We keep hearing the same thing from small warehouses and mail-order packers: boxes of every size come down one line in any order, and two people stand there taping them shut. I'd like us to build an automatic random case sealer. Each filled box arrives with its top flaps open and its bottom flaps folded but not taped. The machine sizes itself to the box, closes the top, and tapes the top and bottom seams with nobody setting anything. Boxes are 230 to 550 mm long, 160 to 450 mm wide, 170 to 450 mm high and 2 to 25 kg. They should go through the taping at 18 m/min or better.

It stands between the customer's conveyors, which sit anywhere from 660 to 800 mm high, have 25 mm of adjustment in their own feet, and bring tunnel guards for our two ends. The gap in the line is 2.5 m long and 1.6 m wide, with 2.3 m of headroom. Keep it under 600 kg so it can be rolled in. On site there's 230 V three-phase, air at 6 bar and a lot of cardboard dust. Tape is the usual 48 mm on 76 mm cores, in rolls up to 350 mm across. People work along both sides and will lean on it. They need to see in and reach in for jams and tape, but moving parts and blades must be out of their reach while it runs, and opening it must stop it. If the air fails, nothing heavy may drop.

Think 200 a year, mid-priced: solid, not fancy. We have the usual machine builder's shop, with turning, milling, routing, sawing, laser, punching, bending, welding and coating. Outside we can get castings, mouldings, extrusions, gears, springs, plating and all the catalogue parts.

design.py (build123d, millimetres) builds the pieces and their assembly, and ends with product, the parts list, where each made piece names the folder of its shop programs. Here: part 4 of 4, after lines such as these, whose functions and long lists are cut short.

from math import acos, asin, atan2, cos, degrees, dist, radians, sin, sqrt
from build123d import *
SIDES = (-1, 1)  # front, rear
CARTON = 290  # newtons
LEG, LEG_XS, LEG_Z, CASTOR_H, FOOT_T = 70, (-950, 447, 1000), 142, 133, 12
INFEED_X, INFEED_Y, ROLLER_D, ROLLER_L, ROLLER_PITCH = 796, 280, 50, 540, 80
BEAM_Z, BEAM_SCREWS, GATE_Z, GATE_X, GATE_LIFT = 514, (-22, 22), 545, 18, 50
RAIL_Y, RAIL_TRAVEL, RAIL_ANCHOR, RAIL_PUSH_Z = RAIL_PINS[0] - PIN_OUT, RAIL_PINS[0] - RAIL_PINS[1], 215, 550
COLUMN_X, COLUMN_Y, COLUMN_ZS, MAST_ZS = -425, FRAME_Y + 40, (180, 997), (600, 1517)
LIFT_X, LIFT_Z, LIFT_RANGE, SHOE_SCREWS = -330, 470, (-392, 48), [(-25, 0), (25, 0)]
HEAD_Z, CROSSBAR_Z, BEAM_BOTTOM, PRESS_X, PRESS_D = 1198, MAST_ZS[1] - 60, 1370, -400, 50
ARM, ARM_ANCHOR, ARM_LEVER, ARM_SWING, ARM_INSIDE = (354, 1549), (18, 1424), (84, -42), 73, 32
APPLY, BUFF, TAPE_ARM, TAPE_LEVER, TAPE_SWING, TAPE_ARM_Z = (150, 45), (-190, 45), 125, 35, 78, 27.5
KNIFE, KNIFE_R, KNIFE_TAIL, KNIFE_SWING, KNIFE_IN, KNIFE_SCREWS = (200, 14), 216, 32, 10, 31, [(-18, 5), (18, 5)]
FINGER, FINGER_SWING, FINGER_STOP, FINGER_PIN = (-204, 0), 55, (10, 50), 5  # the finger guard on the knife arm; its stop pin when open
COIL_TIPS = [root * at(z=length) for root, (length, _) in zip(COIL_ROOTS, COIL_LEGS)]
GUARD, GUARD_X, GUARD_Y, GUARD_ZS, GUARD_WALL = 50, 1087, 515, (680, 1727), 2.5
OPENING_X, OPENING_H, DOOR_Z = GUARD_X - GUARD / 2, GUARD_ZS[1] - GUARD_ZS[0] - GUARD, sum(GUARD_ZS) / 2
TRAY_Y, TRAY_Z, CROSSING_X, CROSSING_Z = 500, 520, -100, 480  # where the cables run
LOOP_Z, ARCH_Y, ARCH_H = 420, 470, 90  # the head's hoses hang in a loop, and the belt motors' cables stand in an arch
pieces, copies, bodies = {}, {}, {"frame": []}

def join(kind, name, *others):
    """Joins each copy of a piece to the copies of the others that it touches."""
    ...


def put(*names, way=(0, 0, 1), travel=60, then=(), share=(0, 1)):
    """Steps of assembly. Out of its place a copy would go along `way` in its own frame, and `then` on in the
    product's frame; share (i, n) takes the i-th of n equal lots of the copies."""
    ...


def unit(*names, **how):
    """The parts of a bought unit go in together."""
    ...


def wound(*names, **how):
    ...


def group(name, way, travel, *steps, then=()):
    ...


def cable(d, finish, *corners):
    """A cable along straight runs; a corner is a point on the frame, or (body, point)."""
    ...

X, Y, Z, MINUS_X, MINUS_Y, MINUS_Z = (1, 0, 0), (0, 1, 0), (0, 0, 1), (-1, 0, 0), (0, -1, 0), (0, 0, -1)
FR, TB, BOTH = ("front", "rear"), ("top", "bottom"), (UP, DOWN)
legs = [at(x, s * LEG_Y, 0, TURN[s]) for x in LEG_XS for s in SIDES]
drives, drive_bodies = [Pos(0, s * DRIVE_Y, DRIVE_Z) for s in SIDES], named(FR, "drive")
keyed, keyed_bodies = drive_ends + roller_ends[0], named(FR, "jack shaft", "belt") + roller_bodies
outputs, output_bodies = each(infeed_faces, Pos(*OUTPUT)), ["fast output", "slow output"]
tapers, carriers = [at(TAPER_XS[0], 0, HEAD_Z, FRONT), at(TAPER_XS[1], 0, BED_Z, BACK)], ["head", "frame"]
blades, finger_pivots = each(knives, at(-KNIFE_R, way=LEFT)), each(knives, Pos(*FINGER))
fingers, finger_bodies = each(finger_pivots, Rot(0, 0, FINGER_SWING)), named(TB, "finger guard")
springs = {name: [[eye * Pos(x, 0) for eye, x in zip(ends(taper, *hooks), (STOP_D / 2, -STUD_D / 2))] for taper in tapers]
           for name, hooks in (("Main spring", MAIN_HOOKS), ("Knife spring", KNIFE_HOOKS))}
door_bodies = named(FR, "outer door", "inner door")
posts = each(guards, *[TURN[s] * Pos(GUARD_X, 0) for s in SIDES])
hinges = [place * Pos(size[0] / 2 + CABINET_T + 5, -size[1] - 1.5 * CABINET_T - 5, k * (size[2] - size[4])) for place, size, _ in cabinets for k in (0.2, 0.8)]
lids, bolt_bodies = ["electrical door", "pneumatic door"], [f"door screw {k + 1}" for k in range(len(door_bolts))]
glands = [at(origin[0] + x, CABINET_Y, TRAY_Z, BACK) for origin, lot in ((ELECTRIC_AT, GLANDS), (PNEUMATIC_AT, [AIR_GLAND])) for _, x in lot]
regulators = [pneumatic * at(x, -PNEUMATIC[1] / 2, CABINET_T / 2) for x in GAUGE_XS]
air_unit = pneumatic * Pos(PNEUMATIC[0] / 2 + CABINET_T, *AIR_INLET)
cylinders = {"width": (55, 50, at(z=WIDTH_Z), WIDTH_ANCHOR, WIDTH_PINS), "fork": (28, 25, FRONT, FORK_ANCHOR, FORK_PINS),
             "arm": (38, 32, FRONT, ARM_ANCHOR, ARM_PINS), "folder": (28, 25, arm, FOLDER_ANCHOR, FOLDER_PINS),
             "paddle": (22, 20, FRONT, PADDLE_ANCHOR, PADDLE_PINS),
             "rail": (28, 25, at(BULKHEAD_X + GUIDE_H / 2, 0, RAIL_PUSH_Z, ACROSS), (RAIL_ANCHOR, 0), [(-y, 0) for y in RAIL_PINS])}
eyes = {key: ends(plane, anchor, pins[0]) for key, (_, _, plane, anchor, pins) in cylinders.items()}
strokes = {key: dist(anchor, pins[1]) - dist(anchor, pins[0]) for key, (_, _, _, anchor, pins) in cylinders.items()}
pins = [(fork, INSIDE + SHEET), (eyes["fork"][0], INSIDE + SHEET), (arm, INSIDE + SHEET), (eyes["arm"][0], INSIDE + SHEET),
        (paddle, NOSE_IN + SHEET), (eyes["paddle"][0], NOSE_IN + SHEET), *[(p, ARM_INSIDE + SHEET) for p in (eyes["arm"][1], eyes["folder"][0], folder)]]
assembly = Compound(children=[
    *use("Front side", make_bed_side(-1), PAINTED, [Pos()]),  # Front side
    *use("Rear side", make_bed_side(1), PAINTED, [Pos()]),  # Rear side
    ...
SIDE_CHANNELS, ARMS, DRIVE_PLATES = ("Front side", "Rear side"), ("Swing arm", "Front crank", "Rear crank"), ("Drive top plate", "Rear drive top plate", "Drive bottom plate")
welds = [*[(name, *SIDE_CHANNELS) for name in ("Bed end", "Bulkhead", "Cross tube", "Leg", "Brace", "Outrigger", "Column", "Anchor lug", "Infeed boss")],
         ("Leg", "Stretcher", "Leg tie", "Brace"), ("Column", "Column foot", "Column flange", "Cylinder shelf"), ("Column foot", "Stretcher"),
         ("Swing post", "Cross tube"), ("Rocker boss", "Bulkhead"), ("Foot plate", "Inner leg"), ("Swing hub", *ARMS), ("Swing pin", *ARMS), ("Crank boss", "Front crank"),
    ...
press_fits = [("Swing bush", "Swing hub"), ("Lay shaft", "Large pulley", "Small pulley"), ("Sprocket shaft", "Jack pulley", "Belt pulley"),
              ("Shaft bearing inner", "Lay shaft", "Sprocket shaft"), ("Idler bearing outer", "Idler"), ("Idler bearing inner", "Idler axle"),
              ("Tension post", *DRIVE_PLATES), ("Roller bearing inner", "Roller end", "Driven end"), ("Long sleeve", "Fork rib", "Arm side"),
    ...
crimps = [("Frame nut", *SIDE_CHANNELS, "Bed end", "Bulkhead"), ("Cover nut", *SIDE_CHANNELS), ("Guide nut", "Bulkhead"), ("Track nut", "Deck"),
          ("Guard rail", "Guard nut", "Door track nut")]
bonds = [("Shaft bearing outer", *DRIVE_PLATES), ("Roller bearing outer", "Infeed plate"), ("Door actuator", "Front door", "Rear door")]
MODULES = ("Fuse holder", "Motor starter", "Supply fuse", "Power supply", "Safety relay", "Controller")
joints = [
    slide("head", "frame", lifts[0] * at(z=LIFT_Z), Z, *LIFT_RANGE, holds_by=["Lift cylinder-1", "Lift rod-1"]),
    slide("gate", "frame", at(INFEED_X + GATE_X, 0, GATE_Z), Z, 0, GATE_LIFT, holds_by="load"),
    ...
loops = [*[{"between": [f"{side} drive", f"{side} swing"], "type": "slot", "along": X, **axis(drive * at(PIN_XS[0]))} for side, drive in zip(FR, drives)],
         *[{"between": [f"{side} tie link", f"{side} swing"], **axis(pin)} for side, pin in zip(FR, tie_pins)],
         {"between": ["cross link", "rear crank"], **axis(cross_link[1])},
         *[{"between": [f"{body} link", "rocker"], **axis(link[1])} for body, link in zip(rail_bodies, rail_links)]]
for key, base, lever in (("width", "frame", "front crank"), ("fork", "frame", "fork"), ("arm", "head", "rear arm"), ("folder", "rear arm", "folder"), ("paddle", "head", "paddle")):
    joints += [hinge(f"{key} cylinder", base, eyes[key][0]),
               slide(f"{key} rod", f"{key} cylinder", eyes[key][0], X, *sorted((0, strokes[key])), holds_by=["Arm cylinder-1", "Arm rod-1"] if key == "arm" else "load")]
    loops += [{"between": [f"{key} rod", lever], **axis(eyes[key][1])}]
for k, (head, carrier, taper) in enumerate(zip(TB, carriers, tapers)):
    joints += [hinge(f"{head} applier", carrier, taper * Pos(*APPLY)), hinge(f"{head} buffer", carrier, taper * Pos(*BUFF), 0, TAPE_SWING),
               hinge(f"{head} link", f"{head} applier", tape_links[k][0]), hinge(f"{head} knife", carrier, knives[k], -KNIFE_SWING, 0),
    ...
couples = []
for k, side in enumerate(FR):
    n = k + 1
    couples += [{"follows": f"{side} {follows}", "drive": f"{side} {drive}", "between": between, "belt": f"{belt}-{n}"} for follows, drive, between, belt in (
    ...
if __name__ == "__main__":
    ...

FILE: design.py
    def taping_head(k, way):
        one, head = {"share": (k, 2)}, TB[k]
        sleeves = [put("Taping sleeve", share=(3 * k + n, 6), travel=90) for n in range(3)]
        across = (tapers[k] * Pos(0, 0, 1)).position - tapers[k].position
        arms = [group(f"{head} {name.lower()}", across, 100, put(name, share=(2 * k, 4)), put("Roller axle", share=(2 * k + n, 4), travel=70),
                      group(f"{head} roller {n + 1}", across, 70, put("Roller core", "Roller tyre", share=(2 * k + n, 4))),
                      put(name, share=(2 * k + 1, 4)), sleeves[n], put("Stop pin", share=(2 * k, 4), travel=90) * n) for n, name in enumerate(("Applying arm", "Buffing arm"))]
        plates = [group(f"{head} {name.lower()}", across * s, 60, put(name, **one), put("Mount nut", share=(2 * k + n, 4)))
                  for n, (name, s) in enumerate(zip(("Taping frame", "Taping cover"), SIDES))]
        guard = group(finger_bodies[k], (0, 0, 2 * k - 1), 40, put("Finger guard", **one), put("Finger guard cheek", share=(2 * k, 4), way=MINUS_Z), put("Finger guard cheek", share=(2 * k + 1, 4)))
        return group(f"{head} taping head", way, 450, *arms,
                     group(f"{head} knife arm", (0, 0, 2 * k - 1), 200, put("Knife bar", **one), put("Knife arm", share=(2 * k, 4), way=MINUS_Z), put("Knife arm", share=(2 * k + 1, 4)),
                           sleeves[2], put("Stop pin", share=(2 * k + 1, 4), travel=90), put("Bumper pin", "Knife", "Knife screw", travel=80, **one),
                           put("Finger guard spring", way=X, travel=30, **one), guard, put("Finger guard pin", "Finger guard stop", travel=80, **one)),
                     plates[0], put("Bumper", way=X, **one), put("Stud", "Tie shaft", "Guide roller", travel=100, **one), put("Tie screw", share=(2 * k + 1, 4)),
                     put("Taping link", "Link screw", **one), put("Main spring", "Knife spring", way=MINUS_Y, travel=100, **one),
                     plates[1], put("Tie screw", share=(2 * k, 4)))

    def tape_holder(k):
        one = {"share": (k, 2)}
        return (group(f"{TB[k]} roll holder", (0, 0, 1 - 2 * k), 100, put("Roll bracket", "Drum shaft", "Drum screw", "Brake washer", "Drum", "Grip ring", "Drum washer", "Wave washer", "Brake nut", travel=90, **one))
                + put("Bracket screw", **one) + put(("Top tape roll", "Bottom tape roll")[k], travel=80))

    def sprockets(n, *steps):
        """Keys and clips for the n-th pairs of keyed shafts."""
        def lot(name, **how):
            return [step for k in n for step in put(name, share=(k, len(keyed) // 2), **how)]
        return lot("Distance ring") + lot("Key", way=X, travel=10) + [step for one in steps for step in one] + lot("Sprocket clip", way=X, travel=20)

    def side_drive(k):
        one, side = {"share": (k, 2)}, FR[k]
        return group(f"{side} drive", Z, 450, put(DRIVE_PLATES[k]), *[unit("Shaft bearing outer", "Shaft bearing inner", share=(6 * k + n, 12)) for n in range(3)],
                     put("Drive tie", way=MINUS_Z, **one), put("Drive tie screw", share=(2 * k, 4)),
                     unit("Belt motor", "Motor shaft", **one), put("Motor screw", **one), put("Motor pulley", way=MINUS_Z, **one), put("Pulley screw", travel=10, **one),
                     group(f"{side} lay shaft", MINUS_Z, 100, put("Lay shaft", **one), put("Large pulley", **one), put("Small pulley", way=MINUS_Z, **one)),
                     group(f"{side} jack shaft", MINUS_Z, 100, put("Sprocket shaft", share=(2 * k, 4)), put("Jack pulley", way=MINUS_Z, **one)),
                     group(f"{side} pulley", MINUS_Z, 100, put("Sprocket shaft", share=(2 * k + 1, 4)), put("Belt pulley", "Pulley lagging", travel=100, **one)),
                     group(f"{side} idler", MINUS_Z, 100, put("Idler", "Idler axle", travel=90, **one), *[unit("Idler bearing outer", "Idler bearing inner", share=(2 * k + n, 4)) for n in range(2)]),
                     wound("Upper timing belt", "Lower timing belt", **one),
                     *[put("Belt slide", way=(0, 0, -s), share=(2 * k + n, 4)) for n, s in enumerate(SIDES)], put("Drive screw", share=(2 * k, 4)),
                     put("Drive bottom plate", way=MINUS_Z, **one), put("Drive screw", "Drive tie screw", share=(2 * k + 1, 4)),
                     *[unit("Shaft bearing outer", "Shaft bearing inner", share=(6 * k + n, 12)) for n in range(3, 6)],
                     sprockets([k], put("Small sprocket", "Large sprocket", **one)), wound("Drive chain", **one), put("Side belt", way=MINUS_Z, travel=120, **one),
                     put("Drive case", "Drive case lid", "Drive case screw", "Tension post", "Jack screw", "Jack nut", "Tension plate", "Idler screw", **one))

    def pinned(pin, n, clip):
        return put(pin, share=(n, len(copies[pin])), travel=110) + put("Pin clip", share=(clip, len(pins)), way=X, travel=15)

    def flap(k, name):
        return group(name, (X, MINUS_Z)[k], 350, put("Flap rib", share=(k, 2)), put("Flap blade", share=(k, 2)), put(f"{name.capitalize()} sleeve", travel=70),
                     unit(f"{name.capitalize()} cylinder", f"{name.capitalize()} rod"), put("Rib screw", share=(k + 1, 3)))

    def door_pair(k, door, track, screw):
        leaves = [group(door_bodies[2 * k + n], Z, 30, put(door, share=(n, 2)), put("Handle", share=(2 * k + n, 4)), put(screw, share=(n, 2)),
                        put("Door actuator", share=(2 * k + n, 4))) for n in range(2)]
        return group(f"{FR[k]} doors", (0, SIDES[k], 0), 80, put(track, share=(0, 2)), *leaves, put(track, way=MINUS_Z, share=(1, 2)))

    def gland(name, *share):
        return put(name, share=share) + put(f"{name} nut", travel=30, then=[(0, 0, 100)], share=share)

    def door_nuts(k):
        return [step for n, s in enumerate(SIDES) for step in put("Door nut", travel=10, then=[(0, 0, -40 * s)], share=(2 * k + n, 4))]

    order = [
        *put("Front side"), *put("Bed end", share=(0, 2), way=Y, travel=100), *put("Bed end", share=(1, 2), way=MINUS_Y, travel=100),
        *group("bulkhead", Y, 100, put("Bulkhead", "Rocker boss")), *[step for k in range(2) for step in group(f"cross tube {k + 1}", Y, 100, put("Cross tube", share=(k, 2)), put("Swing post", share=(k, 2), travel=130))],
        *put("Rear side", way=Y, travel=100), *put("Anchor lug", way=Y), *put("Infeed boss"), *put("Leg", "Leg tie", way=MINUS_Z, travel=200),
        *put("Brace", way=MINUS_Z), *put("Stretcher", way=Z, travel=45), *put("Outrigger", way=MINUS_Y),
        *[step for k, s in enumerate(SIDES) for step in group(f"{FR[k]} column", (0, s, 0), 100, put("Column foot", "Column", "Column flange", share=(k, 2)), put("Cylinder shelf", way=X, share=(k, 2)))],
        *[step for k in range(len(legs)) for step in group(f"foot {k + 1}", MINUS_Z, 350, put("Inner leg", share=(k, 6)), put("Foot plate", way=MINUS_Z, share=(k, 6)), unit("Castor", "Castor wheel", way=MINUS_Z, share=(k, 6)))],
        *put("Leg screw", "Frame nut", "Cover nut", "Guide nut", travel=25),
        *put("Earth stud", way=MINUS_Z, travel=20, share=(1, 2)), *put("Earth lug", travel=20, share=(2, 3)), *put("Stud nut", travel=20, share=(4, 5)),

        *unit("Width cylinder", "Width rod", way=Y, travel=80), *put("Width screw", share=(0, 2), travel=30, then=[(0, 60, 0)]),
        *group("width linkage", Z, 250, put(*ARMS, "Crank boss", "Swing hub", "Swing pin"), put("Swing bush", "Cross link", way=MINUS_Z), put("Cross link screw", "Tie link washer"),
               put("Tie link", way=MINUS_Z), put("Tie link screw")),
        *put("Post clip", way=X, travel=20), *put("Width screw", share=(1, 2), travel=30, then=[(0, 80, 0)]),
        *group("centre section", Z, 400, put("Front centre rail"), put("Rail block", "Rear centre rail", way=Y),
               group("fork", Z, 150, put("Fork rib", "Fork"), put("Long sleeve", share=(0, 2), travel=70), unit("Fork cylinder", "Fork rod"), put("Rib screw", share=(0, 3))),
               put("Long spacer", share=(0, 2), way=Y, travel=100), pinned("Long pin", 0, 0), pinned("Long pin", 1, 1), taping_head(1, Z), put("Mount screw", share=(1, 2)),
               put("Photocell", share=(0, 3), travel=20), put("Photocell", share=(1, 3), travel=20)),
        *put("Rail block screw"), *tape_holder(1),
        *[step for k in range(2) for step in group(f"{FR[k]} deck", Z, 200, put("Deck", share=(k, 2)), put("Track nut", share=(k, 2)))], *put("Deck screw", "Roller track", "Track screw"),
        *side_drive(0), *side_drive(1), *put("Drive clip", way=X, travel=20),

        *group("infeed", Z, 450, *[group(f"{side} infeed plate", (0, s, 0), 60, put("Infeed plate", share=(k, 2)), unit(f"{speed} gearmotor", f"{speed} output", way=MINUS_Z), put("Gearbox screw", share=(k, 2)))
                                  + ([step for n in range(6) for step in group(f"roller {n + 1}", Y, 60, put("Roller", "Roller end", "Driven end", share=(n, 6)))] + group("gate", Y, 60, put("Gate beam"), unit("Gate cylinder", "Gate rod", way=MINUS_Z), put("Gate cylinder screw", "Gate", "Gate screw")) if k == 0 else [])
                                  for k, (side, s, speed) in enumerate(zip(FR, SIDES, ("Fast", "Slow")))],
               put("Beam screw"), *[unit("Roller bearing outer", "Roller bearing inner", share=(n, 12)) for n in range(12)],
               sprockets(range(2, 5), put("Roller sprocket")), put("Output sprocket", "Output washer", "Output screw"), wound("Infeed chain"),
               put("Infeed case", "Infeed case lid", "Infeed case screw")),
        *put("Infeed screw", travel=200, then=[(0, 0, -70)]),
        *put("Infeed cover", way=MINUS_Y), *put("Cover screw"), *put("Photocell", travel=20, share=(2, 3)),
        *group("centring rails", Z, 300, unit("Guide rail", "Guide block"),
               *[group(f"{side} rail", X, 100, put("Rail post", share=(k, 2)), put("Rail foot", way=(0, 0, 1 - 2 * k), share=(k, 2)), put("Rail arm", way=X, share=(k, 2)),
                       put("Centring rail", way=MINUS_Y, share=(k, 2))) for k, side in enumerate(FR)],
               put("Foot washer", "Foot screw"), put("Eye collar", share=(1, 2)), unit("Rail cylinder", "Rail rod", way=MINUS_Z), put("Rail eye screw")),
        *put("Guide screw", travel=30), *put("Eye collar", share=(0, 2), way=Y, travel=30), *put("Rail anchor screw", travel=45), *put("Rail anchor nut", travel=15),
        *put("Rail link", "Rocker", "Rocker screw", travel=19),

        *[step for k in range(2) for step in unit("Lift cylinder", "Lift rod", share=(k, 2))], *put("Lift screw"),

        *group("upper head", Z, 1000, put("Crossbar"), *[put("Mast", way=(0, s, 0), share=(k, 2)) for k, s in enumerate(SIDES)], put("Mast cap"), put("Mast plug", way=MINUS_Z),
               group("head frame", MINUS_Z, 100, put("Ski"), *[put("Nose side", way=(0, 0, -s), share=(k, 2)) for k, s in enumerate(SIDES)], put("Nose top"),
                     *[put("Head side", way=(0, 0, -s), share=(k, 2)) for k, s in enumerate(SIDES)], put("Beam top"), put("Plough bar", way=Y, travel=200),
                     *[put("Side folding arm", way=X, travel=80, then=[(0, 100 * s, 0)], share=(k, 2)) for k, s in enumerate(SIDES)]),
               put("Column guide", "Mast shoe", way=MINUS_Z, travel=450), put("Shoe washer", "Shoe screw", "Ball knob", "Compression roller", "Compression screw"), put("Compression nut", travel=15),
               flap(0, "paddle"), put("Nose spacer", way=MINUS_X, travel=120), pinned("Nose pin", 0, 4), pinned("Nose pin", 1, 5),
               group("rear arm", X, 450, put("Arm back"), *[put("Arm side", way=(0, 0, s), share=(k, 2)) for k, s in enumerate(SIDES)], put("Arm guard", way=Y),
                     put("Long sleeve", share=(1, 2), travel=90), flap(1, "folder"), unit("Arm cylinder", "Arm rod", way=MINUS_Y), put("Arm spacer", way=MINUS_Y),
                     *[pinned("Arm pin", n, 6 + n) for n in range(3)]),
               put("Long spacer", share=(1, 2), way=Y, travel=5, then=[(-200, 0, 0), (0, 0, -100)]), pinned("Long pin", 2, 2), pinned("Long pin", 3, 3),
               taping_head(0, MINUS_Z), put("Mount screw", share=(0, 2)), tape_holder(0)),
        *put("Column washer", "Column screw", "Lift rod washer", "Lift rod screw"),

        *group("guard", Z, 1300, put("Guard post"), put("Guard rail", way=MINUS_Z), put("Guard tie", "Beacon foot", "Guard nut", "Door track nut")), *put("Guard screw", "Door switch", travel=55),
        *door_pair(0, "Front door", "Front door track", "Front handle screw"), *door_pair(1, "Rear door", "Door track", "Handle screw"),
        *[step for k, s in enumerate(SIDES) for step in put("Door track screw", travel=30, then=[(0, 60 * s, 0)], share=(k, 2))], *unit("Beacon", "Beacon lens"), *put("Rear stop", "Rear stop screw"),
        *group("electrical cabinet", MINUS_Y, 100, put("Electrical shell"), *[put("Electrical end", way=(0, 0, s), share=(k, 2)) for k, s in enumerate(SIDES)],
               put("Hinge pin", way=X, share=(0, 2)), door_nuts(0), gland("Mains gland", 0, 1), gland("Gland", 0, 3), gland("Gland", 1, 3),
               put("Mounting stud", way=MINUS_Z), put("Earth stud", way=MINUS_Z, share=(0, 2)),
               put("Push button", "Mode selector", "Emergency stop"), put("Contact block", travel=20, then=[(0, 0, -200)]),
               put("Earth lug", share=(0, 3)), put("Mounting rail"), *[put("Stud nut", share=(k, 5)) for k in range(3)], put(*MODULES, travel=30, then=[(0, 0, -60)])),
        *group("pneumatic cabinet", MINUS_Y, 100, put("Pneumatic shell", "Inlet end"), put("Pneumatic end", way=MINUS_Z), put("Hinge pin", way=X, share=(1, 2)),
               door_nuts(1), gland("Gland", 2, 3), put("Air unit", way=X),
               put("Air unit nut", "Gauge", "Speed control", travel=35), put("Gauge nut", "Speed control nut", travel=30, then=[(0, 0, -90)]),
               put("Valve block", "Valve screw", travel=20), put("Regulator", travel=110), put("Regulator nut")),
        *[step for k, up in enumerate((45, 25)) for step in put("Cabinet strap", travel=20, then=[(0, 0, up)], share=(k, 2))],
        *put("Cabinet screw", travel=70, then=[(0, 0, 40)]), *put("Outrigger nut", travel=20),
        *[step for k, (door, *fittings) in enumerate((("Electrical door", "Disconnect handle", "Disconnect"), ("Pneumatic door", "Air indicator", "Indicator nut")))
          for step in group(lids[k], Z, 17, put(door), put("Hinge socket", way=MINUS_Y, share=(k, 2)), put(*fittings),
                            *[put("Door stud", way=MINUS_Z), put("Earth lug", share=(1, 3)), put("Stud nut", share=(3, 5))] * (k == 0), then=[(0, -150, 0)])],
        *put("Door screw")]

    # Cables and hoses run through the outriggers and cross under the bed
    def point(name, n, *where):
        return (copies[name][n][1] * Pos(*where)).position

    def terminal(name, n=0, side=-1):
        return point(name, n, 0, 45 * side, 50)

    def inside(a, b, z):
        return a, (a.X, a.Y, z), (b.X, b.Y, z), b

    def to_door(start, z, end, k=0):
        """Round by the hinge side."""
        x, y = hinges[2 * k].position.X - 60, hinges[2 * k].position.Y + 40
        return start, (start.X, start.Y, z), (x, start.Y, z), (x, y, z), (lids[k], (end.X, y, z)), (lids[k], end)

    def outlet(n):
        return (glands[n].position.X, -TRAY_Y, TRAY_Z), (CROSSING_X, -TRAY_Y, TRAY_Z)

    def entry(n):
        return (glands[n] * Pos(0, 0, -42)).position

    def harness(start, n):
        return *inside(start, entry(n), start.Z - 60), *outlet(n)

    def below(x, y):
        return (CROSSING_X, -TRAY_Y, CROSSING_Z), (CROSSING_X, y, CROSSING_Z), (x, y, CROSSING_Z)

    def along(s, x):
        return *below(CROSSING_X, TRAY_Y) * (s > 0), (CROSSING_X, s * TRAY_Y, TRAY_Z), (x, s * TRAY_Y, TRAY_Z)

    MAINS, POWER, SIGNAL, EARTH, HOSE = (12, "black rubber"), (8, "black rubber"), (4, "grey plastic"), (3, "green plastic"), (6, "blue plastic")
    controller, relay, valves, earth = terminal("Controller"), terminal("Safety relay"), point("Valve block", 0, 0, -28, 40), point("Earth lug", 0, 14, 0)
    stop, inlet, drop_x = point("Rear stop", 0, -30, 0, 25), air_unit.position - (12, 0, 0), LEG_XS[1] - 35
    isolator, door_lug, chassis_lug = point("Disconnect", 0, 0, -32, 50), point("Earth lug", 1, 14, 0), point("Earth lug", 2, 14, 0)
    cables = [cable(*MAINS, (drop_x, TRAY_Y, 6), *reversed([*outlet(0), *along(1, drop_x)]), *to_door(entry(0), 600, isolator)),
              cable(*POWER, *to_door(terminal("Fuse holder"), 640, isolator)),
              cable(*EARTH, point("Mains gland", 0, 0, 0, -10), *inside(entry(0), earth, earth.Z)),  # the cord's earth core
              cable(*EARTH, *to_door(earth, door_lug.Z, door_lug)),
              cable(*EARTH, *harness(earth, 1), (CROSSING_X, -TRAY_Y, chassis_lug.Z), chassis_lug),
              *[cable(*POWER, *inside(terminal("Fuse holder", 0, 1), terminal(name, k, 1), 985)) for name in ("Motor starter", "Supply fuse") for k in range(len(copies[name]))],
              cable(*POWER, *inside(terminal("Supply fuse", 0, -1), terminal("Power supply", 0, -1), 830)),
              *[cable(*SIGNAL, *inside(terminal("Power supply", 0, 1), terminal(name, 0, 1), 975)) for name in ("Safety relay", "Controller")],
              *[cable(*SIGNAL, *inside(start, terminal("Motor starter", k), 850)) for start in (relay, controller) for k in range(len(copies["Motor starter"]))],
              cable(*SIGNAL, *inside(relay, controller, 840)),
              *[cable(*SIGNAL, *inside(terminal(name, 0, 1), point("Contact block", k, 0, 0, 42), 985)) for k, name in enumerate(["Controller"] * 4 + ["Safety relay"])],
              *[cable(*SIGNAL, *harness(controller, 2), *below(end.X, end.Y), end) for end in [point("Photocell", k, 0, 0, 26) for k in range(4)]],
              *[cable(*SIGNAL, *harness(start, 2), *reversed(harness(valves, 3))) for start in (relay, controller)],
              cable(*HOSE, *inside(inlet, valves, 560)),
              cable(*HOSE, *to_door(valves, 570, point("Air indicator", 0, 0, 0, -14), 1)),
              cable(*SIGNAL, *harness(relay, 2), *along(1, stop.X + 30), stop + (30, 0, 0), stop),
              *[cable(*HOSE, *inside(start, point("Regulator", k, 0, 0, 50), 560)) for k in range(len(regulators)) for start in (inlet, valves)],
              *[cable(*HOSE, *inside(valves, point(name, k, 0, 0, z), 660)) for name, z in (("Gauge", -28), ("Speed control", -20)) for k in range(len(copies[name]))],
              *[cable(*HOSE, *harness(valves, 3), *below(LIFT_X + 27, s * COLUMN_Y)) for s in SIDES],
              cable(*SIGNAL, *harness(controller, 2), *below(LIFT_X + 27, COLUMN_Y)),
              cable(*HOSE, *harness(valves, 3), *below(INFEED_X + GATE_X, 170), (INFEED_X + GATE_X, 19, CROSSING_Z))]
    for k, s in enumerate(SIDES):
        box, gearmotor, eye = point("Belt motor", k, 0, -78, 110), (outputs[k] * Pos(-30, -215, 28)).position, point("Photocell", 4 + k, 0, 0, 26)
        for core, first, second in ((POWER, terminal("Motor starter", k), terminal("Motor starter", 2 + k)), (EARTH, earth, earth)):
            cables += [cable(*core, *harness(first, 1), *along(s, box.X), (box.X, s * ARCH_Y, TRAY_Z + 60),
                             *[(drive_bodies[k], p) for p in ((box.X, s * ARCH_Y, box.Z + ARCH_H), box + (0, 0, ARCH_H), box)]),
                       cable(*core, *harness(second, 1), *along(s, gearmotor.X), (gearmotor.X, s * TRAY_Y, gearmotor.Z), gearmotor)]
        cables += [cable(*SIGNAL, *harness(controller, 2), *along(s, eye.X), (eye.X, s * COLUMN_Y, TRAY_Z), (eye.X, s * COLUMN_Y, eye.Z), eye)]
    for start, end in [(relay, point("Door switch", k, 0, 0, 12)) for k in range(len(posts))] + [(controller, point("Beacon", 0, 0, 33, 20))]:
        s, x = round(end.Y / GUARD_Y), (OPENING_X - 3) * round(end.X / GUARD_X)
        y = s * (GUARD_Y - GUARD / 2 - 3)
        cables += [cable(*SIGNAL, *harness(start, 2), *along(s, x), (x, y, TRAY_Z + 60), (x, y, end.Z), (end.X, y, end.Z), end)]
    AIR, REED = (HOSE, (valves, 3)), (SIGNAL, (controller, 2))
    for key, body in (("width", "width cylinder"), ("fork", "fork cylinder"), ("rail", "frame")):
        port = (eyes[key][0] * Pos(25, cylinders[key][0] / 2)).position
        cables += [cable(*kind, *harness(*start), *below(port.X, port.Y), (body, port)) for kind, start in (AIR, REED)[:1 + (key == "width")]]
    for key in ("arm", "paddle", "folder"):
        x, z, port = COLUMN_X - 70, BEAM_BOTTOM + 30, (eyes[key][0] * Pos(25, 0, -cylinders[key][0] / 2)).position
        cables += [cable(*kind, *harness(*start), *along(1, x), (x, TRAY_Y, LOOP_Z), (x, COLUMN_Y, LOOP_Z), ("head", (x, COLUMN_Y, z)), ("head", (x, 26, z)),
                         *[("head", (ARM[0], 26, ARM[1] + 25))] * (key == "folder"), ("rear arm" if key == "folder" else "head", (port.X, port.Y + 4, port.Z + 45)), (f"{key} cylinder", port))
                   for kind, start in (AIR, REED)[:1 + (key != "folder")]]

    def run(turns):
        """Infeed, belts and tape, so many motor turns on."""
        return {"fast output": 36 * turns, "slow output": -24 * turns, "front motor": 360 * turns, "rear motor": -360 * turns}

    def tape(on, pulled):
        return {name: value for head in TB for name, value in ((f"{head} buffer", on * TAPE_SWING), (f"{head} knife", -on * KNIFE_SWING),
                                                               (f"{head} finger guard", -on * FINGER_SWING), (f"{head} drum", pulled))}

    product = {
        "name": "Automatic random case sealer", "yearly": 200, "pieces": pieces, "bodies": bodies,
        "joins": [pair for kind, lot in (("weld", welds), ("press", press_fits), ("crimp", crimps), ("glue", bonds), ("snap", [("Mounting rail", *MODULES)]))
                  for names in lot for pair in join(kind, *names)],
        "joints": joints, "loops": loops, "couples": couples, "cables": cables, "order": order,
        "stops": [{"joint": f"{head} {lever}", "at": limit, "between": between} for k, head in enumerate(TB) for lever, limits, between in (
            ("buffer", (0, TAPE_SWING), [f"Stop pin-{2 * k + 1}", f"Taping frame-{k + 1}"]), ("knife", (-KNIFE_SWING,), [f"Stop pin-{2 * k + 2}", f"Taping frame-{k + 1}"]),
            ("knife", (0,), [f"Bumper pin-{k + 1}", f"Bumper-{k + 1}"]), ("finger guard", (0, -FINGER_SWING), [f"Finger guard stop-{k + 1}", f"Knife arm-{2 * k + 1}"])) for limit in limits],
        "springs": [{"copy": f"{name}-{k + 1}", "from": [f"{head} {lever}", springs[name][k][0].position], "to": [carriers[k], springs[name][k][1].position]}
                    for name, lever in (("Main spring", "buffer"), ("Knife spring", "knife")) for k, head in enumerate(TB)]
        + [{"copy": f"Finger guard spring-{k + 1}", "from": [f"{head} knife", (finger_pivots[k] * COIL_TIPS[0]).position], "to": [finger_bodies[k], (finger_pivots[k] * COIL_TIPS[1]).position]}
           for k, head in enumerate(TB)],
        "show": [{"move": {**run(10), "gate": GATE_LIFT, "front rail": RAIL_TRAVEL / 2}, "seconds": 1},
                 {"move": {**run(20), "width rod": strokes["width"] / 2, "head": LIFT_RANGE[0] / 2}, "seconds": 1.2},
                 {"move": {"paddle rod": strokes["paddle"], "fork rod": strokes["fork"], "front rail": 0}, "seconds": 0.6},
                 {"move": {**run(28), "arm rod": strokes["arm"], "folder rod": strokes["folder"]}, "seconds": 0.8},
                 {"move": {**run(36), **tape(1, 60), "arm rod": 0, "folder rod": 0}, "seconds": 0.8},
                 {"move": {**run(42), **tape(0, 150), "paddle rod": 0}, "seconds": 0.5},
                 {"move": {"head": 0, "width rod": 0, "fork rod": 0, "gate": 0}, "seconds": 0.8}, {"light": True, "seconds": 0.5}],
        "carries": [{"on": [f"Roller-{k}" for k in (2, 3, 4)], "newtons": CARTON}, {"on": ["Roller track-1", "Roller track-2"], "newtons": CARTON}],
        "spec": {"size": [2200, 1450, 1880], "grams": 513000, "volts": 230, "watts": 600},
    }
